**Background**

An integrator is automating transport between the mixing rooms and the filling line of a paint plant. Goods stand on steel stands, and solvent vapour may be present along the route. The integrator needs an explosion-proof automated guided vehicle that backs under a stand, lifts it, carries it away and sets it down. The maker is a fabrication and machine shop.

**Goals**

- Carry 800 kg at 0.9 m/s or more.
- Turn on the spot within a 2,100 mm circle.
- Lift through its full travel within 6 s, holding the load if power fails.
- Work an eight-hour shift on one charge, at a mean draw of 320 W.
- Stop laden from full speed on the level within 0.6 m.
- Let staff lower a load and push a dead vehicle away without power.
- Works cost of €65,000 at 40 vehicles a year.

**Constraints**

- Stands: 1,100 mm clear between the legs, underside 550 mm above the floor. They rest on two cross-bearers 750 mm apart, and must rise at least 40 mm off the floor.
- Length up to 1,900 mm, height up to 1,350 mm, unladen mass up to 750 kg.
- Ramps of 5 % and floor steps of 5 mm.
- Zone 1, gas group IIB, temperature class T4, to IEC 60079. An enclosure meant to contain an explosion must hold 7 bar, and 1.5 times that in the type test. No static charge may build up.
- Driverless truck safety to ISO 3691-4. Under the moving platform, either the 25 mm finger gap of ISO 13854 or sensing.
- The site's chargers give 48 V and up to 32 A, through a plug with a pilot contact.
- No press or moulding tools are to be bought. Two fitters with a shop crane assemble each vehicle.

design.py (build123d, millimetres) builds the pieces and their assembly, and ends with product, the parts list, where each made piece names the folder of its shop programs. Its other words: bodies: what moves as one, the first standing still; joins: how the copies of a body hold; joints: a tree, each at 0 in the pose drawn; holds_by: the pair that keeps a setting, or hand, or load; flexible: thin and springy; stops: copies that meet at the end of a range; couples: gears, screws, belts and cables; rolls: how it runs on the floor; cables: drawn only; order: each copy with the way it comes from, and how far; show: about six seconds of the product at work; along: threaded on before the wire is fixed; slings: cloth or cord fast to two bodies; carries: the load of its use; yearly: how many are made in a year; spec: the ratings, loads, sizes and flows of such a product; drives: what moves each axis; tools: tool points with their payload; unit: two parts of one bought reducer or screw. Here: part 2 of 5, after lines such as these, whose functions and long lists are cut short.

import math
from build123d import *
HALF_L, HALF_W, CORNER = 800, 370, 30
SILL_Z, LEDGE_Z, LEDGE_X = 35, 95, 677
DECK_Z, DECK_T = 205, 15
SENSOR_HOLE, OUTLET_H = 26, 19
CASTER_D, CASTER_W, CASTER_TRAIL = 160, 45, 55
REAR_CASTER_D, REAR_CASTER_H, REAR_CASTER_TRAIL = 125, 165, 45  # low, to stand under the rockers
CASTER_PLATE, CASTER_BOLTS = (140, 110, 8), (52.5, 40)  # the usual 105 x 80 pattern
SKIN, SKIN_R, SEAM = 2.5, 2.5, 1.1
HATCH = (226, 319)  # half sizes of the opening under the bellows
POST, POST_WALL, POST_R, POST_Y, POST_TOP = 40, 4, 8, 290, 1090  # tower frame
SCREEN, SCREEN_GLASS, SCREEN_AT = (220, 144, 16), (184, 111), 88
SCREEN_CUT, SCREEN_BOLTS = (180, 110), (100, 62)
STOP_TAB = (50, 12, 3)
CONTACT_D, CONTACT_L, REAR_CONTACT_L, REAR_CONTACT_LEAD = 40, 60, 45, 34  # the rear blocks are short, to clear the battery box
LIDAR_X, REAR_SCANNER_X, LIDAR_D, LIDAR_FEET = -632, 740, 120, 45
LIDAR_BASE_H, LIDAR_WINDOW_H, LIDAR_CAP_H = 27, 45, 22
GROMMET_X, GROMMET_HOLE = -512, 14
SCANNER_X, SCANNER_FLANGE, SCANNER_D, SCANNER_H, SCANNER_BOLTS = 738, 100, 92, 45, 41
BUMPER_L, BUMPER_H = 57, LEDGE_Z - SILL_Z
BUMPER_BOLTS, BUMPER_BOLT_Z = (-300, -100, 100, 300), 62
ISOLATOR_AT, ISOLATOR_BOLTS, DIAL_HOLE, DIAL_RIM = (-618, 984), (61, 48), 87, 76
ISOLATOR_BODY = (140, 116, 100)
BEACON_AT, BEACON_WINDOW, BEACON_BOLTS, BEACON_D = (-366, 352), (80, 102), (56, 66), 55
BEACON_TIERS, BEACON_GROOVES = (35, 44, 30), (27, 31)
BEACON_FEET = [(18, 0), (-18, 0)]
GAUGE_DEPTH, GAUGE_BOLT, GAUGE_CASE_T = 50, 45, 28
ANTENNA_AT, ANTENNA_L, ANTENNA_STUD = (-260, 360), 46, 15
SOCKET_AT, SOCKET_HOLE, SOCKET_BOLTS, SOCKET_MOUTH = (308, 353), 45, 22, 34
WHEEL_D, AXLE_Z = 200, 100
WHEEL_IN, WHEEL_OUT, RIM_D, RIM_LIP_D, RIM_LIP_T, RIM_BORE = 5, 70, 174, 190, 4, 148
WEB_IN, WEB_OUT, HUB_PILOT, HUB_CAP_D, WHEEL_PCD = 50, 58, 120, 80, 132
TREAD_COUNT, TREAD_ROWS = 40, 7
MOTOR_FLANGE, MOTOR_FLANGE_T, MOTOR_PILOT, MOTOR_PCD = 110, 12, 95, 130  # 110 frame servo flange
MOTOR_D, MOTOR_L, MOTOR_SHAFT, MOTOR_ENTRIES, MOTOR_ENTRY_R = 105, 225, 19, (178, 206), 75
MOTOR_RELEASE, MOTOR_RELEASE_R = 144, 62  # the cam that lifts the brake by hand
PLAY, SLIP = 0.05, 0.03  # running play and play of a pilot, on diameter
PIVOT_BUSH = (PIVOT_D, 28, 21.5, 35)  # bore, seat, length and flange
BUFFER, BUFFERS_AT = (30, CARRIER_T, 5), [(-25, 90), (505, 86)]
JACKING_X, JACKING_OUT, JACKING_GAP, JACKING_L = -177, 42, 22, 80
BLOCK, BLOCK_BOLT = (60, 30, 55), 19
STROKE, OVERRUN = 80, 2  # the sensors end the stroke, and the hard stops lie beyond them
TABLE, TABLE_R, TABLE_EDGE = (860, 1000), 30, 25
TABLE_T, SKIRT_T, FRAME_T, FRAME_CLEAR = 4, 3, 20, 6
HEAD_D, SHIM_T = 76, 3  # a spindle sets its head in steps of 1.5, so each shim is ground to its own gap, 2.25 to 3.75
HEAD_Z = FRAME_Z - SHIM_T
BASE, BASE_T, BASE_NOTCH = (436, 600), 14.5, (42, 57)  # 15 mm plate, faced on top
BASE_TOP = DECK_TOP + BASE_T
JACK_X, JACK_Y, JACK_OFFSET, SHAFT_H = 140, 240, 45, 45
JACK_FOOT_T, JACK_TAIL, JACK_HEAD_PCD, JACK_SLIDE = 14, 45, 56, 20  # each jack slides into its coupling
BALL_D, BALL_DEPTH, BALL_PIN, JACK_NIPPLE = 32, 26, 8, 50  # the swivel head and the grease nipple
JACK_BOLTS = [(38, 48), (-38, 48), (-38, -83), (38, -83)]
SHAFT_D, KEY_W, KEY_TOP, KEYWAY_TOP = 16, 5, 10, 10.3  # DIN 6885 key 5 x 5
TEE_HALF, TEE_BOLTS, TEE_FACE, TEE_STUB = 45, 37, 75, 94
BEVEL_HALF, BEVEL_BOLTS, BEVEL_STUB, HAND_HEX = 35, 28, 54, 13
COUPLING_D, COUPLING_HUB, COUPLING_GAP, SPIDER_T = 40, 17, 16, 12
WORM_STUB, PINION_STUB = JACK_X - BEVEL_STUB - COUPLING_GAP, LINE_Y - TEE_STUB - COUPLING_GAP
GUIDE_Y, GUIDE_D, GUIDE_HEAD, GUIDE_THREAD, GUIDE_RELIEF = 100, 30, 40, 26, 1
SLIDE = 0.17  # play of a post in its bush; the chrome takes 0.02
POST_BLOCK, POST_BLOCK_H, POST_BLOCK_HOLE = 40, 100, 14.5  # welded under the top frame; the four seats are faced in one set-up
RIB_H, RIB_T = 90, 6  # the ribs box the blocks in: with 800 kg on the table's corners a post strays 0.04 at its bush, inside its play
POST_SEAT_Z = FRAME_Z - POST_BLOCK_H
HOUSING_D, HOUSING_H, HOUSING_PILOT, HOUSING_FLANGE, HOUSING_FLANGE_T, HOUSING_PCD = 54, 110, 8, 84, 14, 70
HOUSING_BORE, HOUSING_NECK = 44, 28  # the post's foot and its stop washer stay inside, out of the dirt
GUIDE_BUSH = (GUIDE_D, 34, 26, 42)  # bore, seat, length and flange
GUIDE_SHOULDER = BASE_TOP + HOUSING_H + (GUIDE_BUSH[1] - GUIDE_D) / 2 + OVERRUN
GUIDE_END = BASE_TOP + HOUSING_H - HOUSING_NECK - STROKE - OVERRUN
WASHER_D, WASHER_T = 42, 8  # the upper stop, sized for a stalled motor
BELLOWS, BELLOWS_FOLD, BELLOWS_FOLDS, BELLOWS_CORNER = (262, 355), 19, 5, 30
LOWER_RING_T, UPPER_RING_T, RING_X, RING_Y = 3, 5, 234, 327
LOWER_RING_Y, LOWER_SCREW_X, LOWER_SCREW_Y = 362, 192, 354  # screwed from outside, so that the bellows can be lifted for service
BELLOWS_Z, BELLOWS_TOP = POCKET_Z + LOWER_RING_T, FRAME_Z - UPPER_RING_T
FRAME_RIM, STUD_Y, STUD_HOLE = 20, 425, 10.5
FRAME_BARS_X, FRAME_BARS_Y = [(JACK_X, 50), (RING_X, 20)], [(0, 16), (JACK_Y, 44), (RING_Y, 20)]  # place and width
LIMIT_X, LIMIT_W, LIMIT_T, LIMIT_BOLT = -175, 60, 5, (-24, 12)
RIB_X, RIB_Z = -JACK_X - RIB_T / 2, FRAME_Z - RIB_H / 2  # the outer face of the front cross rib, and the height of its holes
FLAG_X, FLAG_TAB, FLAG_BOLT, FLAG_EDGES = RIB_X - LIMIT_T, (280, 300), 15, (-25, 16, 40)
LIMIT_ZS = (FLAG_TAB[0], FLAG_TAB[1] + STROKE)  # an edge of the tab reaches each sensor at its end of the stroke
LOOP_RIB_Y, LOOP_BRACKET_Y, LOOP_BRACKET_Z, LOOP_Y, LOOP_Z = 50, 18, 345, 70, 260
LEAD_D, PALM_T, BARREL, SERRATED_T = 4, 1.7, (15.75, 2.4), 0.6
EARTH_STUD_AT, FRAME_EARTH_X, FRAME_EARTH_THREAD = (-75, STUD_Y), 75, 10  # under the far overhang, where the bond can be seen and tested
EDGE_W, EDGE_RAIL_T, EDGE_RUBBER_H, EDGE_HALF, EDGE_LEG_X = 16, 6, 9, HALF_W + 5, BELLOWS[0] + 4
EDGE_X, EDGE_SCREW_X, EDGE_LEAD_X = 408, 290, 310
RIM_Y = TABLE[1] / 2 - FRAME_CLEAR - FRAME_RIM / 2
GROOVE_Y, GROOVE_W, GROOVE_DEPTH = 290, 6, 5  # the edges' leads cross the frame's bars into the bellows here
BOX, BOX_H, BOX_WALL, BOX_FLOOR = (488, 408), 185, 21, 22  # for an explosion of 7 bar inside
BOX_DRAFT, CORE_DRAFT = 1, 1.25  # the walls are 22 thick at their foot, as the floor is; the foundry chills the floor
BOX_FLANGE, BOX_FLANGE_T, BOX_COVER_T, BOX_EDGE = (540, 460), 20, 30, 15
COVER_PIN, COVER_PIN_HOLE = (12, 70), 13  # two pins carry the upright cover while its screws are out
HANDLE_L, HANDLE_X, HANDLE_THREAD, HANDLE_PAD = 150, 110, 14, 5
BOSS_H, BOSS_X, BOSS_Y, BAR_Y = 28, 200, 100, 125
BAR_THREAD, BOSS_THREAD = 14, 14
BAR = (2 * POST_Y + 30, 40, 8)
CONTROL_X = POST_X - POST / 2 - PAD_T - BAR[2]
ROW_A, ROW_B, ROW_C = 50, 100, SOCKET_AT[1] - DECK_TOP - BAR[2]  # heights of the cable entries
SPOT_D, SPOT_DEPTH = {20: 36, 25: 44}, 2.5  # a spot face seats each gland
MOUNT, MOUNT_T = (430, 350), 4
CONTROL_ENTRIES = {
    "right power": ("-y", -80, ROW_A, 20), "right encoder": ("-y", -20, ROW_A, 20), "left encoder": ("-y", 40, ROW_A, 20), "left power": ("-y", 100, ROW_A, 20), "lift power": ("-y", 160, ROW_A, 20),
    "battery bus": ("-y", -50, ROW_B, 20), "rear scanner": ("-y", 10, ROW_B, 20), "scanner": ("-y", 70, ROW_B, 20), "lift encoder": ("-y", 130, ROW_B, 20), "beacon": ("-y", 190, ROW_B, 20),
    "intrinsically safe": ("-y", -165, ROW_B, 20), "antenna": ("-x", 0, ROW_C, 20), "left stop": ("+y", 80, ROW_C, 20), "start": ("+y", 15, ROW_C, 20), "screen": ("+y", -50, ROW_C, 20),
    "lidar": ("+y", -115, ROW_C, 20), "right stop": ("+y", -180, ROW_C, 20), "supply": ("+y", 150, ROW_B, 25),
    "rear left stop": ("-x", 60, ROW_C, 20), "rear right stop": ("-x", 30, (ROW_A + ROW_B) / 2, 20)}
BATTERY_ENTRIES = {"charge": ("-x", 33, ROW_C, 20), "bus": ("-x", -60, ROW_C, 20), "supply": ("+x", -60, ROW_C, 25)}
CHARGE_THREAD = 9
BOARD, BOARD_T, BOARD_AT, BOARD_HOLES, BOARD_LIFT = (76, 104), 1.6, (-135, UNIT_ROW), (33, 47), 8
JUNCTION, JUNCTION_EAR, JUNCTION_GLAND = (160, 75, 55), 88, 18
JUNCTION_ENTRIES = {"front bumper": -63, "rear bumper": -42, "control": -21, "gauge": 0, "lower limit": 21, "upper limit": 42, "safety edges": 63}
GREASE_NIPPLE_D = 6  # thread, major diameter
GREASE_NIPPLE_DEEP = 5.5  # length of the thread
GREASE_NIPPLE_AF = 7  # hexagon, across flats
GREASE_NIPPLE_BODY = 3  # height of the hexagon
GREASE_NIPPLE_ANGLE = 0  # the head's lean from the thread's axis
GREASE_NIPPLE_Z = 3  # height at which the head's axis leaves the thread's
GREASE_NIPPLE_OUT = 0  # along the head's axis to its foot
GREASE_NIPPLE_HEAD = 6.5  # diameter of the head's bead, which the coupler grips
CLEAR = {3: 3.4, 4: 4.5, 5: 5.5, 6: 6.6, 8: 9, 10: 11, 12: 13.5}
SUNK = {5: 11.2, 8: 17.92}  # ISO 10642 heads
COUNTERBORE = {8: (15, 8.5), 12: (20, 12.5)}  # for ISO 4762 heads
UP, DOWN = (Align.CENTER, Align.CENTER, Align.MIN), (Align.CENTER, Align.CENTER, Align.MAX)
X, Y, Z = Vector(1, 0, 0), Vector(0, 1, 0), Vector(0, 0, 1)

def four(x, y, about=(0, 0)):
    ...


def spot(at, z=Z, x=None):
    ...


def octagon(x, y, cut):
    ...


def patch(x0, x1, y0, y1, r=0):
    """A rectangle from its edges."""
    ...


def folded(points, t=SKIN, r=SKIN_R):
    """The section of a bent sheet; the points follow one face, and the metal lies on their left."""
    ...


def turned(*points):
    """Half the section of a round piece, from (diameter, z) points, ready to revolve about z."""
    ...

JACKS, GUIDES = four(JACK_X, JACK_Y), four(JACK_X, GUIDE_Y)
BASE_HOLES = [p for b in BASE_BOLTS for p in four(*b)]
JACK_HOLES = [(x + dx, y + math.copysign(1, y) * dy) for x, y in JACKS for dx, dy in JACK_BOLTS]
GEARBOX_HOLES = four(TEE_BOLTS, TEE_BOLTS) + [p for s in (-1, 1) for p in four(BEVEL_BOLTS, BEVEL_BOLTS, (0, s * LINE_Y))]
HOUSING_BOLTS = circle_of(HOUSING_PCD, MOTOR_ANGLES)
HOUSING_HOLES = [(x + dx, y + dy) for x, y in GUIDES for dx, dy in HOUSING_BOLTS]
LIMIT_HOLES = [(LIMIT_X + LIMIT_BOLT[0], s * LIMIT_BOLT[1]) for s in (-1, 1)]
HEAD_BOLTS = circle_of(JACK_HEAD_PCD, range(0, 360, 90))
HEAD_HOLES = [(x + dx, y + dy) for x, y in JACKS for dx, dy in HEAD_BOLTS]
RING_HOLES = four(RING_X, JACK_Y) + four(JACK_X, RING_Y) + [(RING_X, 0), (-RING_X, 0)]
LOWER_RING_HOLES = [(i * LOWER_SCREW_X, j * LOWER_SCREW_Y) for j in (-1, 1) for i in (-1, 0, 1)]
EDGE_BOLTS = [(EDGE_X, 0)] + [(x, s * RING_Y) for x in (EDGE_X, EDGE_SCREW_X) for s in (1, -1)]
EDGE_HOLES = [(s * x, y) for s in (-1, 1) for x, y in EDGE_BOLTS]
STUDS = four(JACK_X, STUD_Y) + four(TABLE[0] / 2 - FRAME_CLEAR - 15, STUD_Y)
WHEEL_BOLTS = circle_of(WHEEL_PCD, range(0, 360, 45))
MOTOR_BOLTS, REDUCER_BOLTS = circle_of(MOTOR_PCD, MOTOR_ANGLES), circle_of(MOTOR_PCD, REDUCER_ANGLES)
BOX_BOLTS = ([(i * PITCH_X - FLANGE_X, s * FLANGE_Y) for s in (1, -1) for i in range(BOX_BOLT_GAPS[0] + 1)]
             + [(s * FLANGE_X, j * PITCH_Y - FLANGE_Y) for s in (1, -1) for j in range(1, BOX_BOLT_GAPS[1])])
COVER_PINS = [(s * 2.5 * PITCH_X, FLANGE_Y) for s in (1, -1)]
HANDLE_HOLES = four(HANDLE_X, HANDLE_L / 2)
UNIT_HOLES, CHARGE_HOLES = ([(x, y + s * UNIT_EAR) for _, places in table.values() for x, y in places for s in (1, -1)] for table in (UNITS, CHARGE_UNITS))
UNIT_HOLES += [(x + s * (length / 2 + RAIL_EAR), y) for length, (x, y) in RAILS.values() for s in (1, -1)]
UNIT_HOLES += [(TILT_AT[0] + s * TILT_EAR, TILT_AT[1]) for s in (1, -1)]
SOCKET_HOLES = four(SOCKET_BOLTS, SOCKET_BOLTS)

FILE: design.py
def make_jacking_block():
    """z = 0 seats on the rocker; the jacking screw runs along y."""
    with BuildPart() as block:
        Box(*BLOCK, align=UP)
        with Locations((BLOCK_BOLT, 0), (-BLOCK_BOLT, 0)):
            Hole(CLEAR[10] / 2)
        with Locations(spot((0, 0, JACKING_OUT), Y)):
            Hole(12 / 2)
    return block.part


def make_buffer_pad():
    with BuildPart() as pad:
        with BuildSketch():
            RectangleRounded(*BUFFER[:2], 2)
        extrude(amount=BUFFER[2])
    return pad.part


def make_wheel_rim():
    seat, lip = RIM_D, WHEEL_OUT - 1 - RIM_LIP_T
    with BuildPart() as rim:
        revolve(turned((RIM_BORE, WHEEL_IN), (seat - 2, WHEEL_IN), (seat, WHEEL_IN + 2), (seat, lip), (RIM_LIP_D, lip), (RIM_LIP_D, lip + RIM_LIP_T), (RIM_D, lip + RIM_LIP_T), (RIM_D, WHEEL_OUT),
                       (RIM_BORE, WHEEL_OUT), (RIM_BORE, WEB_OUT), (HUB_PILOT, WEB_OUT), (HUB_PILOT, WEB_IN + 0.5), (HUB_PILOT + 1, WEB_IN), (RIM_BORE, WEB_IN)), Axis.Z)
        with Locations(*WHEEL_BOLTS):
            Hole(CLEAR[6] / 2)
    return rim.part


# ======== Lift

def make_lift_base():
    with BuildPart() as base:
        with BuildSketch():
            RectangleRounded(*BASE, 10)
            add(patch(BASE_NOTCH[0], BASE[0], -BASE_NOTCH[1], BASE_NOTCH[1], 5), mode=Mode.SUBTRACT)  # room for the motor's flange
            add(patch(-155, -58, -42, 42, 15), mode=Mode.SUBTRACT)
            for s in (1, -1):
                add(patch(-80, 80, s * 75, s * 145, 15), mode=Mode.SUBTRACT)
            with Locations(*four(JACK_X + JACK_SLIDE / 2, JACK_Y)):
                SlotCenterToCenter(JACK_SLIDE, JACK_TAIL + 3, mode=Mode.SUBTRACT)
        extrude(amount=-BASE_T)
        for holes, d in ((GUIDES, HOUSING_D), (BASE_HOLES, CLEAR[10]), (JACK_HOLES, 10), (HOUSING_HOLES, 8), (GEARBOX_HOLES + LIMIT_HOLES, 6)):
            with Locations(*holes):
                Hole(d / 2)
    return base.part


def make_guide_housing():
    """The neck is H7 for the bush, and its underside is the table's upper stop."""
    pilot, seat, neck = HOUSING_D - SLIP, GUIDE_BUSH[1], HOUSING_H - HOUSING_NECK
    with BuildPart() as housing:
        revolve(turned((HOUSING_BORE, 0.5 - HOUSING_PILOT), (HOUSING_BORE + 1, -HOUSING_PILOT), (pilot - 2, -HOUSING_PILOT), (pilot, 1 - HOUSING_PILOT), (pilot, 0), (HOUSING_FLANGE, 0),
                       (HOUSING_FLANGE, HOUSING_FLANGE_T), (HOUSING_D, HOUSING_FLANGE_T), (HOUSING_D, HOUSING_H - 1), (HOUSING_D - 2, HOUSING_H), (seat + 2, HOUSING_H), (seat, HOUSING_H - 1),
                       (seat, neck), (HOUSING_BORE, neck)), Axis.Z)
        with Locations(*HOUSING_BOLTS):
            Hole(CLEAR[8] / 2)
    return housing.part


def make_guide_post():
    """z = 0 is the shoulder that is the lower stop."""
    d, low, top = GUIDE_D - SLIDE, GUIDE_END - GUIDE_SHOULDER, POST_SEAT_Z - GUIDE_SHOULDER
    with BuildPart() as post:
        revolve(turned((0, low), (d - 2, low), (d, low + 1), (d, 0), (GUIDE_HEAD, 0), (GUIDE_HEAD, top - 1), (GUIDE_HEAD - 2, top), (0, top)), Axis.Z)
        with Locations((0, 0, -GUIDE_RELIEF)):  # run-out for the grinding wheel
            Torus(GUIDE_D / 2, GUIDE_RELIEF, mode=Mode.SUBTRACT)
        with Locations((0, 0, low), (0, 0, top)):
            Hole(12 / 2, GUIDE_THREAD)
    return post.part


def make_stop_washer():
    return annulus(WASHER_D, CLEAR[12], WASHER_T)


def between_bars(bars, end):
    """The gaps that bars on both sides of the middle leave, up to the rim."""
    edges = sorted({s * at + k * w / 2 for at, w in bars for s in (1, -1) for k in (1, -1)} | {end, -end})
    return list(zip(edges[::2], edges[1::2]))


def make_top_frame():
    """A lattice that is the table's ribbing; z = 0 is its top."""
    x, y = (size / 2 - FRAME_CLEAR for size in TABLE)
    with BuildPart() as frame:
        with BuildSketch():
            RectangleRounded(2 * x, 2 * y, TABLE_R - FRAME_CLEAR)
            for x0, x1 in between_bars(FRAME_BARS_X, x - FRAME_RIM):
                for y0, y1 in between_bars(FRAME_BARS_Y, y - FRAME_RIM):
                    add(patch(x0, x1, y0, y1, 12), mode=Mode.SUBTRACT)
            with Locations(*STUDS):
                Circle(14)
        extrude(amount=-FRAME_T)
        with Locations(*STUDS):
            CounterSinkHole(STUD_HOLE / 2, SUNK[8] / 2, counter_sink_angle=90)  # takes the stud's flange
        with Locations(*RING_HOLES, *EDGE_HOLES):
            CounterSinkHole(CLEAR[5] / 2, SUNK[5] / 2, counter_sink_angle=90)
        for holes, d in ((GUIDES, 12), (HEAD_HOLES, 8)):  # posts and spindle heads float here until their screws are tight
            with Locations(*holes):
                CounterBoreHole(CLEAR[d] / 2, COUNTERBORE[d][0] / 2, COUNTERBORE[d][1])
        with Locations(*four(RING_X, GROOVE_Y)):
            Box(2 * FRAME_RIM, GROOVE_W, GROOVE_DEPTH, align=DOWN, mode=Mode.SUBTRACT)
        with Locations((FRAME_EARTH_X, RIM_Y, -FRAME_T)):  # earth point
            Hole(5 / 2, FRAME_EARTH_THREAD)
    return frame.part


def make_post_block():
    """z = 0 is the post's seat."""
    with BuildPart() as block:
        Box(POST_BLOCK, POST_BLOCK, POST_BLOCK_H, align=UP)
        Hole(POST_BLOCK_HOLE / 2)
    return block.part


def make_long_rib():
    with BuildPart() as rib:
        with BuildSketch():
            Rectangle(2 * JACK_X - POST_BLOCK, RIB_H)
        extrude(amount=RIB_T / 2, both=True)
    return rib.part


def make_cross_rib():
    """The front one carries the limit flag, the frame's earth point and a clip."""
    with BuildPart() as rib:
        with BuildSketch():
            Rectangle(2 * GUIDE_Y - POST_BLOCK, RIB_H)
        extrude(amount=RIB_T / 2, both=True)
        with Locations(*[(s * y, 0) for y in (FLAG_BOLT, LOOP_RIB_Y) for s in (1, -1)]):
            Hole(5 / 2)
    return rib.part


def make_head_shim():
    with BuildPart() as shim:
        Cylinder(HEAD_D / 2, SHIM_T, align=UP)
        with Locations(*HEAD_BOLTS):
            Hole(CLEAR[8] / 2)
    return shim.part


def make_table_top():
    with BuildPart() as top:
        with BuildSketch():
            RectangleRounded(TABLE[0] - 2 * SKIRT_T, TABLE[1] - 2 * SKIRT_T, TABLE_R - SKIRT_T)
        extrude(amount=-TABLE_T)
    return top.part


def make_table_skirt():
    """Half of the table's edge."""
    x, y = TABLE[0] / 2, TABLE[1] / 2
    with BuildPart() as skirt:
        extrude(folded([(x, 0), (x, y), (-x, y), (-x, 0)], SKIRT_T, TABLE_R - SKIRT_T), TABLE_EDGE, dir=-Z)
    return skirt.part


def bellows_frame(t, half_width, holes, hole):
    with BuildPart() as frame:
        with BuildSketch():
            Polygon(*octagon(BELLOWS[0], half_width, BELLOWS_CORNER - 10), align=None)
            RectangleRounded(2 * HATCH[0], 2 * HATCH[1], 10, mode=Mode.SUBTRACT)
        extrude(amount=t)
        with Locations(*holes):
            Hole(hole / 2)
    return frame.part


def make_lower_bellows_frame():
    return bellows_frame(LOWER_RING_T, LOWER_RING_Y, LOWER_RING_HOLES, CLEAR[5])


def make_upper_bellows_frame():
    return bellows_frame(UPPER_RING_T, BELLOWS[1], RING_HOLES, 5)


def make_limit_bracket():
    """The upright's back lies on x = 0."""
    high = LIMIT_ZS[1] + 25 - BASE_TOP
    with BuildPart() as bracket:
        extrude(Plane.XZ * folded([(LIMIT_BOLT[0] - 14, 0), (LIMIT_T, 0), (LIMIT_T, high)], LIMIT_T, LIMIT_T), LIMIT_W / 2, both=True)
        with Locations(*[(x - LIMIT_X, y) for x, y in LIMIT_HOLES]):
            Hole(CLEAR[6] / 2)
        with BuildSketch(Plane.YZ):
            with Locations(*[(0, z - BASE_TOP) for z in LIMIT_ZS]):
                SlotOverall(22, 12.5, rotation=90)
            with Locations(*[(s * LOOP_BRACKET_Y, LOOP_BRACKET_Z - BASE_TOP) for s in (1, -1)]):
                Circle(5 / 2)
        extrude(amount=LIMIT_T, mode=Mode.SUBTRACT)
    return bracket.part


def make_limit_flag():
    """About the middle between its screws; only the tab at its foot passes the sensors."""
    (low, high), (near, stem, far), head = (z - RIB_Z for z in FLAG_TAB), FLAG_EDGES, 15
    with BuildPart() as flag:
        with BuildSketch():
            add(patch(near, far, low, head, 3))
            add(patch(near - 10, stem, high, -head, 4), mode=Mode.SUBTRACT)
            with Locations((FLAG_BOLT, 0), (-FLAG_BOLT, 0)):
                Circle(CLEAR[5] / 2, mode=Mode.SUBTRACT)
        extrude(amount=LIMIT_T)
    return flag.part


# ======== Flameproof boxes

def entry_place(wall, along, row, thread):
    """The spot face of a cable entry in the drafted wall; its z points outward."""
    out = {"+x": X, "-x": -X, "+y": Y, "-y": -Y}[wall]
    half = BOX["xy".index(wall[1])] / 2 - (BOX_H - BOX_FLANGE_T - row) * math.tan(math.radians(BOX_DRAFT)) - SPOT_DEPTH
    return spot(out * half + (Y if wall[1] == "x" else X) * along + Z * row, out, Z)


def box_casting(stock=0):
    """Both boxes come from this one pattern; stock lies on the flameproof face."""
    under = BOX_H - BOX_FLANGE_T
    outward, inward = (stock * math.tan(math.radians(draft)) for draft in (BOX_DRAFT, CORE_DRAFT))
    with BuildPart() as box:
        with BuildSketch(Plane.XY.offset(under)):
            RectangleRounded(*BOX, 30)
        extrude(amount=-under, taper=BOX_DRAFT)
        fillet(box.edges().group_by(Axis.Z)[0], 12)
        with BuildSketch(Plane.XY.offset(BOX_H + stock)):
            RectangleRounded(*[size + 2 * outward for size in BOX_FLANGE], BOX_EDGE + outward)
        extrude(amount=-BOX_FLANGE_T - stock, taper=BOX_DRAFT)
        fillet(box.faces().filter_by(Plane.XY).sort_by(Axis.Z)[1].inner_wires()[0].edges(), 5)
        with BuildSketch(Plane.XY.offset(BOX_H + stock)):
            RectangleRounded(*[size - 2 * BOX_WALL + 2 * inward for size in BOX], 30 - BOX_WALL + inward)
        extrude(amount=BOX_FLOOR - BOX_H - stock, taper=CORE_DRAFT, mode=Mode.SUBTRACT)
        with BuildSketch(Plane.XY.offset(BOX_FLOOR)):
            with Locations(*four(BOSS_X, (BOSS_Y + BAR_Y) / 2)):
                SlotCenterToCenter(BAR_Y - BOSS_Y, 24, rotation=90)
        extrude(amount=BOSS_H - BOX_FLOOR, taper=BOX_DRAFT)
        fillet(box.faces().filter_by(Plane.XY).sort_by(Axis.Z)[1].edges(), 3)
    return box.part


def flameproof_box(entries, pins=(), floor_holes=()):
    with BuildPart() as box:
        add(box_casting())
        for holes, d in ((BOX_BOLTS, 10), (pins, COVER_PIN[0])):
            for x, y in holes:
                with Locations((x, y, BOX_H)):
                    Hole(d / 2, BOX_FLANGE_T + 1)
        with Locations(*four(BOSS_X, BAR_Y)):
            Hole(8 / 2, BAR_THREAD)
        with Locations(*[(x, y, BOSS_H) for x, y in four(BOSS_X, BOSS_Y)]):
            Hole(6 / 2, BOSS_THREAD)
        for x, y in floor_holes:
            with Locations((x, y, BOX_FLOOR)):
                Hole(4 / 2, CHARGE_THREAD)
        for entry in entries.values():  # EN 60423 threads of 1.5 pitch
            with Locations(entry_place(*entry)):
                Hole(entry[3] / 2, BOX_WALL)
                Cylinder(SPOT_D[entry[3]] / 2, 3 * SPOT_DEPTH, align=UP, mode=Mode.SUBTRACT)
    return box.part


def make_control_box():
    return flameproof_box(CONTROL_ENTRIES, pins=COVER_PINS)


def make_battery_box():
    return flameproof_box(BATTERY_ENTRIES, floor_holes=CHARGE_HOLES)


def make_box_cover():
    with BuildPart() as cover:
        with BuildSketch():
            RectangleRounded(*BOX_FLANGE, BOX_EDGE)
        extrude(amount=BOX_COVER_T)
        with Locations(*BOX_BOLTS):
            Hole(CLEAR[10] / 2)
        with Locations(*COVER_PINS):
            Hole(COVER_PIN_HOLE / 2)
        with Locations(*[(x, y, BOX_COVER_T) for x, y in HANDLE_HOLES]):
            Hole(6 / 2, HANDLE_THREAD)
    return cover.part


def make_box_bar():
    """z = 0 is the face away from the box."""
    with BuildPart() as bar:
        with BuildSketch():
            RectangleRounded(*BAR[:2], 5)
        extrude(amount=-BAR[2])
        with Locations((POST_Y, 0), (-POST_Y, 0)):
            Hole(CLEAR[8] / 2)
        with Locations((BOSS_X, 0), (-BOSS_X, 0)):
            CounterSinkHole(CLEAR[8] / 2, SUNK[8] / 2, counter_sink_angle=90)
    return bar.part


def make_mounting_plate():
    with BuildPart() as plate:
        with BuildSketch():
            RectangleRounded(*MOUNT, 15)
        extrude(amount=MOUNT_T)
        for holes, d in ((four(BOSS_X, BOSS_Y), CLEAR[6]), (UNIT_HOLES, 4), (four(*BOARD_HOLES, BOARD_AT), 4.2)):
            with Locations(*holes):
                Hole(d / 2)
    return plate.part


def make_io_board():
    with BuildPart() as board:
        with BuildSketch():
            Rectangle(*BOARD)
        extrude(amount=BOARD_T)
        with Locations(*four(*BOARD_HOLES)):
            Hole(3.2 / 2)
    return board.part



def annulus(outer, bore, high):
    with BuildPart() as ring:
        Cylinder(outer / 2, high, align=UP)
        Hole(bore / 2)
    return ring.part


def key_on(middle, length, top=KEY_TOP, width=KEY_W):
    """The parallel key of a bought shaft that runs along z; it stands toward +x."""
    with BuildPart() as key:
        with BuildSketch(Plane.YZ.offset(top - width)):
            with Locations((0, middle)):
                SlotOverall(length, width - 0.02, rotation=90)
        extrude(amount=width)
    return key.part


def composite_bush(bore, seat, length, flange):
    """A rolled steel bush lined with PTFE, which runs dry; z = 0 is the underside of its flange."""
    wall = (seat - bore) / 2
    with BuildPart() as bush:
        revolve(turned((bore, wall - length), (seat - 0.6, wall - length), (seat, wall - length + 0.8), (seat, 0), (flange, 0), (flange, wall), (bore + wall, wall), (bore, wall / 2)), Axis.Z)
    return bush.part


def make_pivot_bush():
    return composite_bush(*PIVOT_BUSH)


def make_guide_bush():
    return composite_bush(*GUIDE_BUSH)


def motor_socket(mouth, way):
    """The keyed bore that takes the motor's shaft."""
    with BuildPart() as bore:
        with BuildSketch(Plane.XY.offset(mouth)):
            Circle(MOTOR_SHAFT / 2)
            Rectangle(12.3, 6, align=(Align.MIN, Align.CENTER))
        extrude(amount=way * 32)
    return bore.part


def make_motor_housing():
    """The flange's face lies on z = 0; the cable entries point to -x."""
    with BuildPart() as housing:
        with BuildSketch():
            RectangleRounded(MOTOR_FLANGE, MOTOR_FLANGE, 5)
        extrude(amount=-MOTOR_FLANGE_T)
        Cylinder(MOTOR_D / 2, MOTOR_L, align=DOWN)
        chamfer(housing.edges().sort_by(Axis.Z)[0], 4)
        Cylinder(MOTOR_PILOT / 2 - 0.02, 3, align=UP)
        with Locations(*[spot((0, 0, -z), -X) for z in MOTOR_ENTRIES]):
            Cylinder(12, MOTOR_ENTRY_R, align=UP)
        with Locations(spot((0, 0, -MOTOR_RELEASE), X)):
            Cylinder(11, MOTOR_RELEASE_R, align=UP)
        with Locations(spot((MOTOR_RELEASE_R, 0, -MOTOR_RELEASE), X)):
            Hole(10 / 2, 14)
        revolve(turned((0, 3), (21, 3), (21, -4), (42, -4), (42, -16), (85, -16), (85, -106), (42, -106), (42, -118), (21, -118), (21, -124), (85, -124), (85, -160), (21, -160), (21, -168),
                       (85, -168), (85, 10 - MOTOR_L), (0, 10 - MOTOR_L)), Axis.Z, mode=Mode.SUBTRACT)
        with Locations(*MOTOR_BOLTS):
            Hole(CLEAR[8] / 2, MOTOR_FLANGE_T)
    return housing.part


def make_brake_release_lever():
    """Its spindle goes into the motor at z = 0."""
    with BuildPart() as lever:
        Cylinder((10 - PLAY) / 2, 14, align=DOWN)
        with BuildSketch():
            SlotCenterPoint((22, 0), (0, 0), 16)
        extrude(amount=6)
    return lever.part


def make_motor_stator():
    return annulus(85, 48, 64)


def make_motor_bearing():
    return annulus(42, 20, 12)


def make_motor_brake():
    return annulus(76, 20, 32)


def make_motor_encoder():
    return annulus(45, 20, 20)


def make_motor_rotor():
    shaft, journal = MOTOR_SHAFT - 0.02, 20 - PLAY
    with BuildPart() as rotor:
        revolve(turned((0, 35), (shaft - 2, 35), (shaft, 34), (shaft, 2), (journal, 2), (journal, -16.1), (26, -16.1), (26, -29), (47, -29), (47, -93), (26, -93), (26, -105.9), (journal, -105.9),
                       (journal, -186), (0, -186)), Axis.Z)
        add(key_on(20, 25, 12, 6))
    return rotor.part


def make_reducer_housing():
    with BuildPart() as housing:
        revolve(turned((32, -10), (MOTOR_PILOT - 2, -10), (MOTOR_PILOT - 0.03, -9), (MOTOR_PILOT - 0.03, 0), (146, 0), (146, 17), (90, 17), (90, 48), (32, 48), (32, 31), (42, 31), (42, 25), (32, 25)), Axis.Z)
        with Locations(*MOTOR_BOLTS, *REDUCER_BOLTS):
            Hole(8 / 2, 16)
    return housing.part


def make_reducer_bearing():
    return annulus(110 - PLAY, 90, 12)


def make_reducer_hub():
    pilot, face = HUB_PILOT - 0.03, WHEEL_OUT - 2
    with BuildPart() as hub:
        revolve(turned((110, 18), (146, 18), (146, WEB_IN), (pilot, WEB_IN), (pilot, face - 4), (pilot - 8, face), (HUB_CAP_D, face), (HUB_CAP_D, WHEEL_OUT), (0, WHEEL_OUT), (0, 62), (100, 62), (100, 48.1), (110, 48.1)), Axis.Z)
        with Locations(*[(x, y, WEB_IN) for x, y in WHEEL_BOLTS]):
            Hole(6 / 2, 15)
    return hub.part


def make_reducer_sun():
    with BuildPart() as sun:
        revolve(turned((0, -9), (32 - PLAY, -9), (32 - PLAY, 25.05), (41, 25.05), (41, 30.95), (16, 30.95), (16, 61), (0, 61)), Axis.Z)
        add(motor_socket(-9, 1), mode=Mode.SUBTRACT)
    return sun.part


def make_tyre():
    """A band with a diamond tread, cast on the rim."""
    bore, lip, face = RIM_D + PLAY, WHEEL_OUT - 1 - RIM_LIP_T, WHEEL_OUT - 1
    step = (face - WHEEL_IN) / (TREAD_ROWS + 1)
    with BuildPart() as diamond:
        with BuildSketch(Plane.YZ.offset(WHEEL_D / 2 - 1.2)):
            Polygon((5.5, 0), (0, 6), (-5.5, 0), (0, -6), align=None)
        extrude(amount=3)
    with BuildPart() as tyre:
        revolve(turned((bore, WHEEL_IN), (WHEEL_D - 2, WHEEL_IN), (WHEEL_D, WHEEL_IN + 1), (WHEEL_D, face - 1), (WHEEL_D - 2, face), (RIM_LIP_D + 0.5, face), (RIM_LIP_D + 0.5, lip), (bore, lip)), Axis.Z)
        with Locations(*[Location((0, 0, WHEEL_IN + (row + 1) * step), (0, 0, (k + row / 2) * 360 / TREAD_COUNT)) for row in range(TREAD_ROWS) for k in range(TREAD_COUNT)]):
            add(diamond.part, mode=Mode.SUBTRACT)
    return tyre.part


def make_caster_plate():
    """z = 0 seats on the deck or the rocker; the king pin carries the swivel races."""
    with BuildPart() as plate:
        with BuildSketch():
            RectangleRounded(*CASTER_PLATE[:2], 10)
        extrude(amount=-CASTER_PLATE[2])
        revolve(turned((0, 0), (90, 0), (90, -18), (40, -18), (40, -34), (56, -34), (56, -40), (0, -40)), Axis.Z)
        with Locations(*four(*CASTER_BOLTS)):
            Hole(CLEAR[10] / 2)
    return plate.part


def caster_fork(d, high, trail):
    axle, gap = (-trail, d / 2 - high), CASTER_W / 2 + 1.5
    with BuildPart() as fork:
        with BuildSketch(Plane.XZ):
            Polygon((-46, -26), (36, -26), (36, -45), (axle[0] + 17, axle[1] - 10), (axle[0] - 20, axle[1]), align=None)
            with Locations(axle):
                Circle(20)
        extrude(amount=gap + 5, both=True)
        with Locations((0, 0, -33.95)):
            Box(300, 2 * gap, 200, align=DOWN, mode=Mode.SUBTRACT)
            Cylinder(58 / 2, 7, align=DOWN, mode=Mode.SUBTRACT)
            Cylinder(96 / 2, 15.9, align=UP)
        Hole(40 / 2 + PLAY / 2, 40)
        with Locations(spot((axle[0], 0, axle[1]), Y)):
            Cylinder(20 / 2, 2 * gap + 16)
    return fork.part


def caster_wheel(d):
    w, hub = CASTER_W / 2, CASTER_W / 2 + 1.4
    half = [(20 + PLAY, hub), (50, hub), (50, 8), (d - 40, 8), (d - 40, w), (d - 6, w), (d, w - 3)]
    with BuildPart() as wheel:
        revolve(turned(*half, *[(across, -z) for across, z in half[::-1]]), Axis.Z)
    return wheel.part


def make_caster_fork():
    return caster_fork(CASTER_D, DECK_Z, CASTER_TRAIL)


def make_caster_wheel():
    return caster_wheel(CASTER_D)


def make_rear_caster_fork():
    return caster_fork(REAR_CASTER_D, REAR_CASTER_H, REAR_CASTER_TRAIL)


def make_rear_caster_wheel():
    return caster_wheel(REAR_CASTER_D)


def make_jack_housing():
    """It stands on z = 0 about the screw; the worm runs along x."""
    with BuildPart() as housing:
        with BuildSketch():
            add(patch(-50, 50, -95, 60, 8))
        extrude(amount=JACK_FOOT_T)
        revolve(turned((0, -STROKE - 10), (JACK_TAIL, -STROKE - 10), (JACK_TAIL, 0), (90, 0), (90, 82), (56, 88), (56, 100), (0, 100)), Axis.Z)
        with Locations(spot((0, JACK_NIPPLE - 10, SHAFT_H), Y)):  # the seat of the grease nipple
            Cylinder(8, 10, align=UP)
        with Locations(spot((0, JACK_NIPPLE, SHAFT_H), Y)):
            Hole(6 / 2, 19)
        with Locations(spot((0, -JACK_OFFSET, SHAFT_H), X)):
            Cylinder(25, 100)
            Cylinder(16, 72, mode=Mode.SUBTRACT)
            Hole(SHAFT_D / 2 + PLAY / 2)
        revolve(turned((0, -STROKE - 6), (36, -STROKE - 6), (36, 20), (60, 20), (60, 32), (64, 32), (64, 58), (60, 58), (60, 70), (30.2, 70), (30.2, 100), (0, 100)), Axis.Z, mode=Mode.SUBTRACT)
        with Locations(*JACK_BOLTS):
            Hole(CLEAR[10] / 2, JACK_FOOT_T)
    return housing.part


def make_jack_bearing():
    return annulus(60, 40, 13)


def make_jack_wheel():
    """The bronze worm wheel is also the nut."""
    with BuildPart() as wheel:
        revolve(turned((30.1, 21), (40 - PLAY, 21), (40 - PLAY, 33.05), (63, 33.05), (59, 42), (59, 48), (63, 56.95), (40 - PLAY, 56.95), (40 - PLAY, 69), (30.1, 69)), Axis.Z)
    return wheel.part

def make_jack_screw():
    """It ends in a ball, with a cross pin that keeps it from turning."""
    ball = HEAD_Z - BASE_TOP - BALL_DEPTH
    with BuildPart() as screw:
        revolve(turned((0, -STROKE), (30, -STROKE), (30, ball - 26), (22, ball - 22), (22, ball), (0, ball)), Axis.Z)
        with Locations((0, 0, ball)):
            Sphere(BALL_D / 2)
            Cylinder(BALL_PIN / 2, 44, rotation=(90, 0, 0))
    return screw.part


def make_jack_swivel_head():
    """z = 0 lies under its shim. It tilts on the spindle's ball, so the frame's bending stays out of the spindle."""
    with BuildPart() as head:
        revolve(turned((0, 0), (HEAD_D, 0), (HEAD_D, -16), (46, -16), (46, -BALL_DEPTH - 15), (26, -BALL_DEPTH - 15), (26, -BALL_DEPTH), (0, -BALL_DEPTH)), Axis.Z)
        with Locations((0, 0, -BALL_DEPTH)):
            Sphere((BALL_D + PLAY) / 2, mode=Mode.SUBTRACT)
            Cylinder(BALL_PIN / 2 + 0.3, 60, rotation=(90, 0, 0), mode=Mode.SUBTRACT)
        with Locations(*HEAD_BOLTS):
            Hole(8 / 2, 16)
    return head.part


def make_grease_nipple_nipple():
    lean = math.radians(GREASE_NIPPLE_ANGLE)
    along = (math.sin(lean), 0, math.cos(lean))
    with BuildPart() as nipple:
        Cylinder(GREASE_NIPPLE_D / 2, GREASE_NIPPLE_DEEP, align=(Align.CENTER, Align.CENTER, Align.MAX))
        chamfer(nipple.edges().group_by(Axis.Z)[0], 0.6)
        with BuildSketch():
            RegularPolygon(GREASE_NIPPLE_AF / 2, 6, major_radius=False, rotation=30)  # a flat faces +x
        extrude(amount=GREASE_NIPPLE_BODY)
        with BuildSketch(Plane(origin=(0, 0, GREASE_NIPPLE_Z), x_dir=(along[2], 0, -along[0]), z_dir=(0, -1, 0))):  # half the head
            f = GREASE_NIPPLE_OUT
            Polygon((0, 0), (3, 0), (3, f), (2.45, f + 1.4), (2.45, f + 2.8), (GREASE_NIPPLE_HEAD / 2, f + 3.8), (GREASE_NIPPLE_HEAD / 2, f + 4.9), (1.6, f + 7.5), (0, f + 7.5), align=None)
        revolve(axis=Axis((0, 0, GREASE_NIPPLE_Z), along))
        with Locations(Plane(origin=(0, 0, GREASE_NIPPLE_Z), x_dir=(along[2], 0, -along[0]), z_dir=along).offset(GREASE_NIPPLE_OUT + 7.5)):
            Cylinder(1, 1, mode=Mode.SUBTRACT)
            with Locations((0, 0, -0.9)):
                Sphere(0.9)  # the ball that closes it
        with Locations((0, 0, -GREASE_NIPPLE_DEEP)):
            Cylinder(1.25, GREASE_NIPPLE_DEEP + GREASE_NIPPLE_Z, align=(Align.CENTER, Align.CENTER, Align.MIN), mode=Mode.SUBTRACT)
    return nipple.part


def jaws(*angles):
    with BuildSketch() as pair:
        for angle in angles:
            Rectangle(COUPLING_D + 2, 12, rotation=angle)
        Circle(COUPLING_D / 2, mode=Mode.INTERSECT)
        Circle(SHAFT_D / 2 + 3, mode=Mode.SUBTRACT)
    return pair.sketch


def make_coupling_hub():
    """About the middle of the coupling."""
    with BuildPart() as hub:
        with Locations((0, 0, COUPLING_GAP / 2)):
            Cylinder(COUPLING_D / 2, COUPLING_HUB, align=UP)
        Hole(SHAFT_D / 2)
        chamfer(hub.edges().filter_by(GeomType.CIRCLE).group_by(Axis.Z)[-1], 0.5)
        extrude(Plane.XY.offset(COUPLING_GAP / 2) * jaws(45), (COUPLING_GAP + SPIDER_T) / 2, dir=-Z)
        Box(KEYWAY_TOP, KEY_W, 4 * COUPLING_HUB, align=(Align.MIN, Align.CENTER, Align.CENTER), mode=Mode.SUBTRACT)
        with Locations(spot((0, 0, (COUPLING_GAP + COUPLING_HUB) / 2), X)):
            Cylinder(6 / 2, COUPLING_D, align=UP, mode=Mode.SUBTRACT)
    return hub.part


def make_coupling_spider():
    with BuildPart() as spider:
        with BuildSketch():
            Circle(COUPLING_D / 2)
            Circle(SHAFT_D / 2, mode=Mode.SUBTRACT)
            add(jaws(45, -45), mode=Mode.SUBTRACT)
        extrude(amount=SPIDER_T / 2, both=True)
    return spider.part


def through_shaft(stub, gear_d, gear_from, gear_to):
    with BuildPart() as shaft:
        Cylinder(SHAFT_D / 2 - 0.01, 2 * stub)
        chamfer(shaft.edges().filter_by(GeomType.CIRCLE), 0.5)
        with Locations((0, 0, gear_from)):
            Cylinder(gear_d / 2, gear_to - gear_from, align=UP)
        for s in (1, -1):
            add(key_on(s * (stub - 9), 14))
    return shaft.part


def make_jack_worm():
    return through_shaft(WORM_STUB, 30, -35.9, 35.9)


def make_tee_gearbox_housing():
    """About the crossing of its shafts; the motor comes from +x."""
    with BuildPart() as housing:
        Box(2 * TEE_HALF, 2 * TEE_HALF, 2 * SHAFT_H)
        fillet(housing.edges().filter_by(Axis.Z), 4)
        with BuildSketch(Plane.YZ.offset(TEE_HALF - 2)):
            Circle(30)
        extrude(amount=TEE_FACE - TEE_HALF)
        with BuildSketch(Plane.YZ.offset(TEE_FACE)):
            RectangleRounded(MOTOR_FLANGE, MOTOR_FLANGE, 5)
        extrude(amount=-18)
        with Locations(spot((0, 0, 0), Y)):
            Cylinder(32, 48.2, mode=Mode.SUBTRACT)
            Hole(SHAFT_D / 2 + PLAY / 2, TEE_HALF)
        with Locations(spot((TEE_FACE, 0, 0), X, Y)):
            Hole(MOTOR_PILOT / 2, 4)
            Hole(32 / 2, TEE_FACE - 20)
            with Locations((0, 0, 46 - TEE_FACE)):
                Cylinder(42 / 2, 6, align=UP, mode=Mode.SUBTRACT)
            with Locations(*MOTOR_BOLTS):
                Hole(8 / 2, 18)
        with Locations(*four(TEE_BOLTS, TEE_BOLTS)):
            Hole(CLEAR[6] / 2)
    return housing.part


def make_tee_gearbox_pinion():
    with BuildPart() as pinion:
        revolve(turned((0, 14), (16, 14), (24, 30), (24, 34), (32 - PLAY, 34), (32 - PLAY, 46.05), (41, 46.05), (41, 51.95), (32 - PLAY, 51.95), (32 - PLAY, TEE_FACE - 6), (0, TEE_FACE - 6)), Axis.Z)
        add(motor_socket(TEE_FACE - 6, -1), mode=Mode.SUBTRACT)
    return pinion.part


def make_tee_gearbox_shaft():
    return through_shaft(TEE_STUB, 60, 13, 24)


def make_bevel_gearbox_housing():
    """The through shaft runs along x; the input and the hand pinion face each other along y."""
    with BuildPart() as housing:
        Box(2 * BEVEL_HALF, 2 * BEVEL_HALF, 2 * SHAFT_H)
        fillet(housing.edges().filter_by(Axis.Z), 4)
        Box(44.2, 44.2, 44.2, mode=Mode.SUBTRACT)
        with Locations(spot((0, 0, 0), X), spot((0, 0, 0), Y)):
            Hole(SHAFT_D / 2 + PLAY / 2)
        with Locations(*four(BEVEL_BOLTS, BEVEL_BOLTS)):
            Hole(CLEAR[6] / 2)
    return housing.part


def bevel_pinion(stub):
    d = SHAFT_D - 0.02
    with BuildPart() as pinion:
        revolve(turned((0, 11), (20, 11), (30, 18), (30, 22), (d, 22), (d, stub - 0.5), (d - 1, stub), (0, stub)), Axis.Z)
    return pinion.part


def make_bevel_gearbox_pinion():
    with BuildPart() as pinion:
        add(bevel_pinion(PINION_STUB))
        add(key_on(PINION_STUB - 9, 14))
    return pinion.part


def make_hand_drive_pinion():
    """A socket on its hexagon winds the table without power: 1 mm a turn, at 6 N m under full load."""
    with BuildPart() as pinion:
        add(bevel_pinion(BEVEL_HALF + 4))
        with BuildSketch(Plane.XY.offset(BEVEL_HALF + 4)):
            RegularPolygon(HAND_HEX / 2, 6, major_radius=False)
        extrude(amount=15)
    return pinion.part


def make_bevel_gearbox_shaft():
    return through_shaft(BEVEL_STUB, 38, 16, 22)


def make_bellows():
    """Pleated fabric with a cuff at each end; the corners fold into diamonds."""
    high, cuff, wall = BELLOWS_TOP - BELLOWS_Z, 1, 2.5
    with BuildPart() as bellows:
        for z in (0, high - cuff):
            with BuildSketch(Plane.XY.offset(z)):
                Polygon(*octagon(BELLOWS[0] - 8, BELLOWS[1] - 8, BELLOWS_CORNER - 15), align=None)
                Polygon(*octagon(BELLOWS[0] - BELLOWS_FOLD - wall, BELLOWS[1] - BELLOWS_FOLD - wall, 3), align=None, mode=Mode.SUBTRACT)
            extrude(amount=cuff)
        for inset, mode in ((0, Mode.ADD), (wall, Mode.SUBTRACT)):
            for k in range(2 * BELLOWS_FOLDS + 1):
                back, cut = (0, BELLOWS_CORNER) if k % 2 else (BELLOWS_FOLD, 3)
                with BuildSketch(Plane.XY.offset(cuff + k * (high - 2 * cuff) / (2 * BELLOWS_FOLDS))):
                    Polygon(*octagon(BELLOWS[0] - back - inset, BELLOWS[1] - back - inset, cut), align=None)
            loft(ruled=True, mode=mode)
    return bellows.part


def make_limit_sensor():
    """Its face lies on z = 0."""
    with BuildPart() as sensor:
        Cylinder(12 / 2, 45, align=DOWN)
        chamfer(sensor.edges().filter_by(GeomType.CIRCLE), 0.5)
    return sensor.part


def make_bumper():
    """Its back lies on z = 0, its length along x."""
    with BuildPart() as bumper:
        with BuildSketch(Plane.YZ):
            Rectangle(BUMPER_H, BUMPER_L - BUMPER_H / 2, align=(Align.CENTER, Align.MIN))
            with Locations((0, BUMPER_L - BUMPER_H / 2)):
                Circle(BUMPER_H / 2)
            Rectangle(BUMPER_H, BUMPER_H, align=(Align.CENTER, Align.MAX), mode=Mode.SUBTRACT)
        extrude(amount=HALF_W, both=True)
        with Locations(*[(y, BUMPER_BOLT_Z - SILL_Z - BUMPER_H / 2) for y in BUMPER_BOLTS]):
            Hole(8 / 2, 14)
    return bumper.part


def edge_outline():
    with BuildSketch() as outline:
        add(patch(EDGE_X - EDGE_W / 2, EDGE_X + EDGE_W / 2, -EDGE_HALF, EDGE_HALF))
        for y in (RING_Y, -RING_Y):
            add(patch(EDGE_LEG_X, EDGE_X, y - EDGE_W / 2, y + EDGE_W / 2))
    return outline.sketch


def make_safety_edge_rail():
    """About the middle of the table; z = 0 lies under the top frame."""
    with BuildPart() as rail:
        extrude(edge_outline(), -EDGE_RAIL_T)
        with Locations(*EDGE_BOLTS):
            Hole(5 / 2)
    return rail.part


def make_safety_edge_profile():
    """It switches after 3 mm and gives 4 more; its chamber and contact strips are left out"""
    with BuildPart() as profile:
        extrude(edge_outline(), -EDGE_RUBBER_H)
        fillet(profile.edges().group_by(Axis.Z)[0], 6)
    return profile.part


def make_lidar_base():
    """Its cable leaves toward +x."""
    with BuildPart() as base:
        revolve(turned((0, 2), (LIDAR_D, 2), (LIDAR_D, 19), (LIDAR_D - 3, 19), (LIDAR_D - 3, 22), (LIDAR_D, 22), (LIDAR_D, LIDAR_BASE_H), (0, LIDAR_BASE_H)), Axis.Z)
        with Locations(*four(LIDAR_FEET, LIDAR_FEET)):
            Cylinder(8, 6, align=UP)
        with BuildSketch(Plane((LIDAR_D / 2 - 4, 0, OUTLET_H), x_dir=Y, z_dir=X)):  # the nut of its gland
            RegularPolygon(15 / 2, 6, major_radius=False)
        extrude(amount=12)
        with Locations(*four(LIDAR_FEET, LIDAR_FEET)):
            Hole(5 / 2, 6)
    return base.part


def make_lidar_window():
    return annulus(LIDAR_D - 5, LIDAR_D - 25, LIDAR_WINDOW_H)


def make_lidar_cap():
    with BuildPart() as cap:
        revolve(turned((0, 0), (LIDAR_D, 0), (LIDAR_D, 5), (LIDAR_D - 3, 5), (LIDAR_D - 3, 8), (LIDAR_D, 8), (LIDAR_D, LIDAR_CAP_H - 1), (LIDAR_D - 2, LIDAR_CAP_H), (0, LIDAR_CAP_H)), Axis.Z)
    return cap.part


def make_scanner_base():
    with BuildPart() as base:
        with BuildSketch():
            RectangleRounded(SCANNER_FLANGE, SCANNER_FLANGE, 9)
        extrude(amount=7)
        Cylinder(SCANNER_D / 2, SCANNER_H, align=UP)
        fillet(base.edges().sort_by(Axis.Z)[-1], 2)
        with Locations(spot((0, 0, OUTLET_H), X)):
            Cylinder(8, 65, align=UP)
        with Locations(*four(SCANNER_BOLTS, SCANNER_BOLTS)):
            Hole(5 / 2)
    return base.part


def make_scanner_window():
    with BuildPart() as window:
        Cylinder(48 / 2, 45, align=UP)
        fillet(window.edges().sort_by(Axis.Z)[-1], 6)
    return window.part


def make_screen_case():
    with BuildPart() as case:
        Box(*SCREEN, align=UP)
        fillet(case.edges().filter_by(Axis.Z), 3)
        with BuildSketch():
            RectangleRounded(SCREEN_CUT[0] - 2, SCREEN_CUT[1] - 2, 4)
        extrude(amount=-35)
        with Locations((0, 0, SCREEN[2])):
            Box(SCREEN_GLASS[0] + 2, SCREEN_GLASS[1] + 2, 2, align=DOWN, mode=Mode.SUBTRACT)
        with Locations(*four(*SCREEN_BOLTS)):
            Hole(5 / 2, 10)
    return case.part


def make_screen_glass():
    with BuildPart() as glass:
        Box(*SCREEN_GLASS, 2, align=UP)
    return glass.part


def make_stop_button():
    with BuildPart() as button:
        revolve(turned((0, -20), (22, -20), (22, 0), (29, 0), (29, 9), (23, 12), (23, 16), (31, 18), (31, 24), (40, 25), (40, 29), (37, 29.5), (37, 30.5), (40, 31), (40, 33), (34, 35), (0, 36)), Axis.Z)
        with BuildSketch():
            SlotOverall(*STOP_TAB[:2], rotation=90)
        extrude(amount=STOP_TAB[2])
    return button.part


def make_start_button():
    with BuildPart() as button:
        revolve(turned((0, -20), (22, -20), (22, 0), (29, 0), (29, 14), (27, 16), (23, 16), (23, 20), (21, 21), (0, 21)), Axis.Z)
    return button.part


def make_contact_block(length=CONTACT_L):
    with BuildPart() as block:
        Cylinder(CONTACT_D / 2, length, align=DOWN)
        chamfer(block.edges().sort_by(Axis.Z)[0], 3)
        Hole(22 / 2, 18)
    return block.part


def make_isolator_body():
    """Its face lies on z = 0; one cable comes from below, the other leaves at the back."""
    w, h, deep = ISOLATOR_BODY
    with BuildPart() as body:
        Box(w, h, deep, align=DOWN)
        fillet(body.edges().filter_by(Axis.Z), 6)
        with Locations(spot((0, -h / 2, -28), -Y), spot((CONTROL_X - ROW_B - ISOLATOR_AT[0], 0, -deep), -Z)):
            Cylinder(14, 20, align=UP)
        revolve(turned((0, 0), (12, 0), (12, -20), (24, -20), (24, -30), (0, -30)), Axis.Z, mode=Mode.SUBTRACT)
        with Locations(*four(*ISOLATOR_BOLTS)):
            Hole(5 / 2, 10)
    return body.part


def make_isolator_knob():
    with BuildPart() as knob:
        revolve(turned((0, -29.9), (23.9, -29.9), (23.9, -20.1), (12 - PLAY, -20.1), (12 - PLAY, 0.1), (DIAL_HOLE - 2, 0.1), (DIAL_HOLE - 2, 5), (DIAL_RIM, 5), (DIAL_RIM, 2.5), (0, 2.5)), Axis.Z)
        with BuildSketch(Plane.XZ):
            add(patch(-31, 5, 1, 17, 5))
        extrude(amount=5, both=True)
    return knob.part


def make_beacon_base():
    with BuildPart() as base:
        Cylinder(BEACON_D / 2, BEACON_TIERS[0], align=UP)
        with Locations(*[(0, 0, z) for z in BEACON_GROOVES]):
            add(annulus(BEACON_D + 2, BEACON_D - 2, 1), mode=Mode.SUBTRACT)
        with Locations(spot((0, 0, OUTLET_H), Y)):
            Cylinder(7, 36, align=UP)
        with Locations(*BEACON_FEET):
            Hole(5 / 2, 10)
    return base.part


def make_beacon_red_lens():
    return annulus(BEACON_D, BEACON_D - 16, BEACON_TIERS[1])


def make_beacon_green_lens():
    top = BEACON_TIERS[2]
    with BuildPart() as lens:
        revolve(turned((0, 0), (BEACON_D, 0), (BEACON_D, top), (36, top), (36, top + 3), (28, top + 3), (28, top + 1), (0, top + 1)), Axis.Z)
    return lens.part


def make_gauge_case():
    """Its back lies on z = 0."""
    with BuildPart() as case:
        Box(76, 56, GAUGE_CASE_T, align=UP)
        Box(2 * GAUGE_BOLT + 14, 20, 4, align=UP)
        with Locations((0, 0, GAUGE_CASE_T)):
            Box(54, 24, 2, align=DOWN, mode=Mode.SUBTRACT)
        with Locations((0, 0, GAUGE_CASE_T - 2)):
            Box(58, 28, 1, align=UP, mode=Mode.SUBTRACT)
        with Locations((GAUGE_BOLT, 0), (-GAUGE_BOLT, 0)):
            Hole(CLEAR[5] / 2)
    return case.part


def make_gauge_bezel():
    with BuildPart() as bezel:
        Box(54, 24, 6, align=UP)
        Box(58, 28, 1, align=UP)
        Box(34, 11, 6, align=UP, mode=Mode.SUBTRACT)
        Box(38, 15, 1, align=UP, mode=Mode.SUBTRACT)
    return bezel.part


def make_gauge_display():
    with BuildPart() as display:
        Box(34, 11, 5, align=UP)
        Box(38, 15, 1, align=UP)
    return display.part


def make_antenna():
    with BuildPart() as antenna:
        revolve(turned((0, -ANTENNA_STUD), (8, -ANTENNA_STUD), (8, 0), (14, 0), (14, 6), (4, 10), (4, ANTENNA_L), (0, ANTENNA_L)), Axis.Z)
    return antenna.part


def make_charging_socket():
    with BuildPart() as socket:
        with BuildSketch():
            RectangleRounded(2 * SOCKET_BOLTS + 12, 2 * SOCKET_BOLTS + 12, 6)
        extrude(amount=4)
        Cylinder(SOCKET_HOLE / 2 - 0.5, 60, align=DOWN)
        with Locations((0, 0, 4)):
            Hole(SOCKET_MOUTH / 2, 25)
        with Locations(*SOCKET_HOLES):
            Hole(CLEAR[5] / 2)
    return socket.part


def make_socket_cap():
    """It screws into the socket's mouth."""
    with BuildPart() as cap:
        revolve(turned((0, 0), (SOCKET_MOUTH - 6, 0), (SOCKET_MOUTH - 6, -12), (SOCKET_MOUTH, -12), (SOCKET_MOUTH, 0), (44, 0), (44, 10), (41, 12), (0, 12)), Axis.Z)
    return cap.part


def make_junction_box():
    """Its cable glands point to -y."""
    with BuildPart() as box:
        Box(*JUNCTION, align=UP)
        fillet(box.edges().filter_by(Axis.Z), 6)
        Box(2 * JUNCTION_EAR + 14, 20, 3, align=UP)
        with Locations(*[spot((x, -JUNCTION[1] / 2, JUNCTION[2] / 2), -Y) for x in JUNCTION_ENTRIES.values()]):
            Cylinder(9, JUNCTION_GLAND, align=UP)
        with Locations((JUNCTION_EAR, 0), (-JUNCTION_EAR, 0)):
            Hole(CLEAR[5] / 2)
    return box.part


def make_strap_handle():
    """Along y; it lies low, and arches up when it is pulled."""
    end, root = HANDLE_L / 2 + 12, HANDLE_L / 2 - 12
    half = [(0, 10), (root - 25, 10), (root, 0), (end, 0), (end, HANDLE_PAD), (root, HANDLE_PAD), (root - 24, 14), (0, 14)]
    with BuildPart() as handle:
        with BuildSketch(Plane.YZ):
            Polygon(*half[1:-1], *[(-y, z) for y, z in half[-2:0:-1]], align=None)
        extrude(amount=13, both=True)
        with Locations((0, HANDLE_L / 2), (0, -HANDLE_L / 2)):
            Hole(CLEAR[6] / 2)
    return handle.part


def make_grommet():
    with BuildPart() as grommet:
        revolve(turned((8, 2), (17, 2), (18, 0), (GROMMET_HOLE, 0), (GROMMET_HOLE, -SKIN), (GROMMET_HOLE + 1.4, -SKIN), (GROMMET_HOLE - 1, -SKIN - 3), (8, -SKIN - 3)), Axis.Z)
    return grommet.part


def make_earth_strap():
    """It hangs from z = 0 and trails on the floor."""
    with BuildPart() as strap:
        extrude(Plane.XZ * folded([(15, 0), (-15, 0), (-45, 2.3 - SILL_Z), (-70, 2.3 - SILL_Z)][::-1], 2, 6).moved(Pos(0, -2)), 12, both=True)
        Hole(CLEAR[6] / 2)
    return strap.part


def make_ring_terminal():
    """For M5 and a wire of 4 mm2, which leaves along +x."""
    with BuildPart() as lug:
        with BuildSketch():
            Circle(8.5 / 2)
            add(patch(0, 10, -2.4, 2.4))
        extrude(amount=PALM_T)
        with BuildSketch(Plane.YZ.offset(BARREL[0])):
            with Locations((0, BARREL[1])):
                RectangleRounded(4.8, 4.8, 2)
        extrude(amount=-7)
        Hole(5.3 / 2)
    return lug.part


def make_serrated_washer():
    """For M5, pressed flat."""
    with BuildPart() as washer:
        with BuildSketch():
            Circle(10 / 2)
            Circle(5.3 / 2, mode=Mode.SUBTRACT)
            with PolarLocations(10 / 2, 11):
                Rectangle(2.4, 0.5, mode=Mode.SUBTRACT)
        extrude(amount=SERRATED_T)
    return washer.part
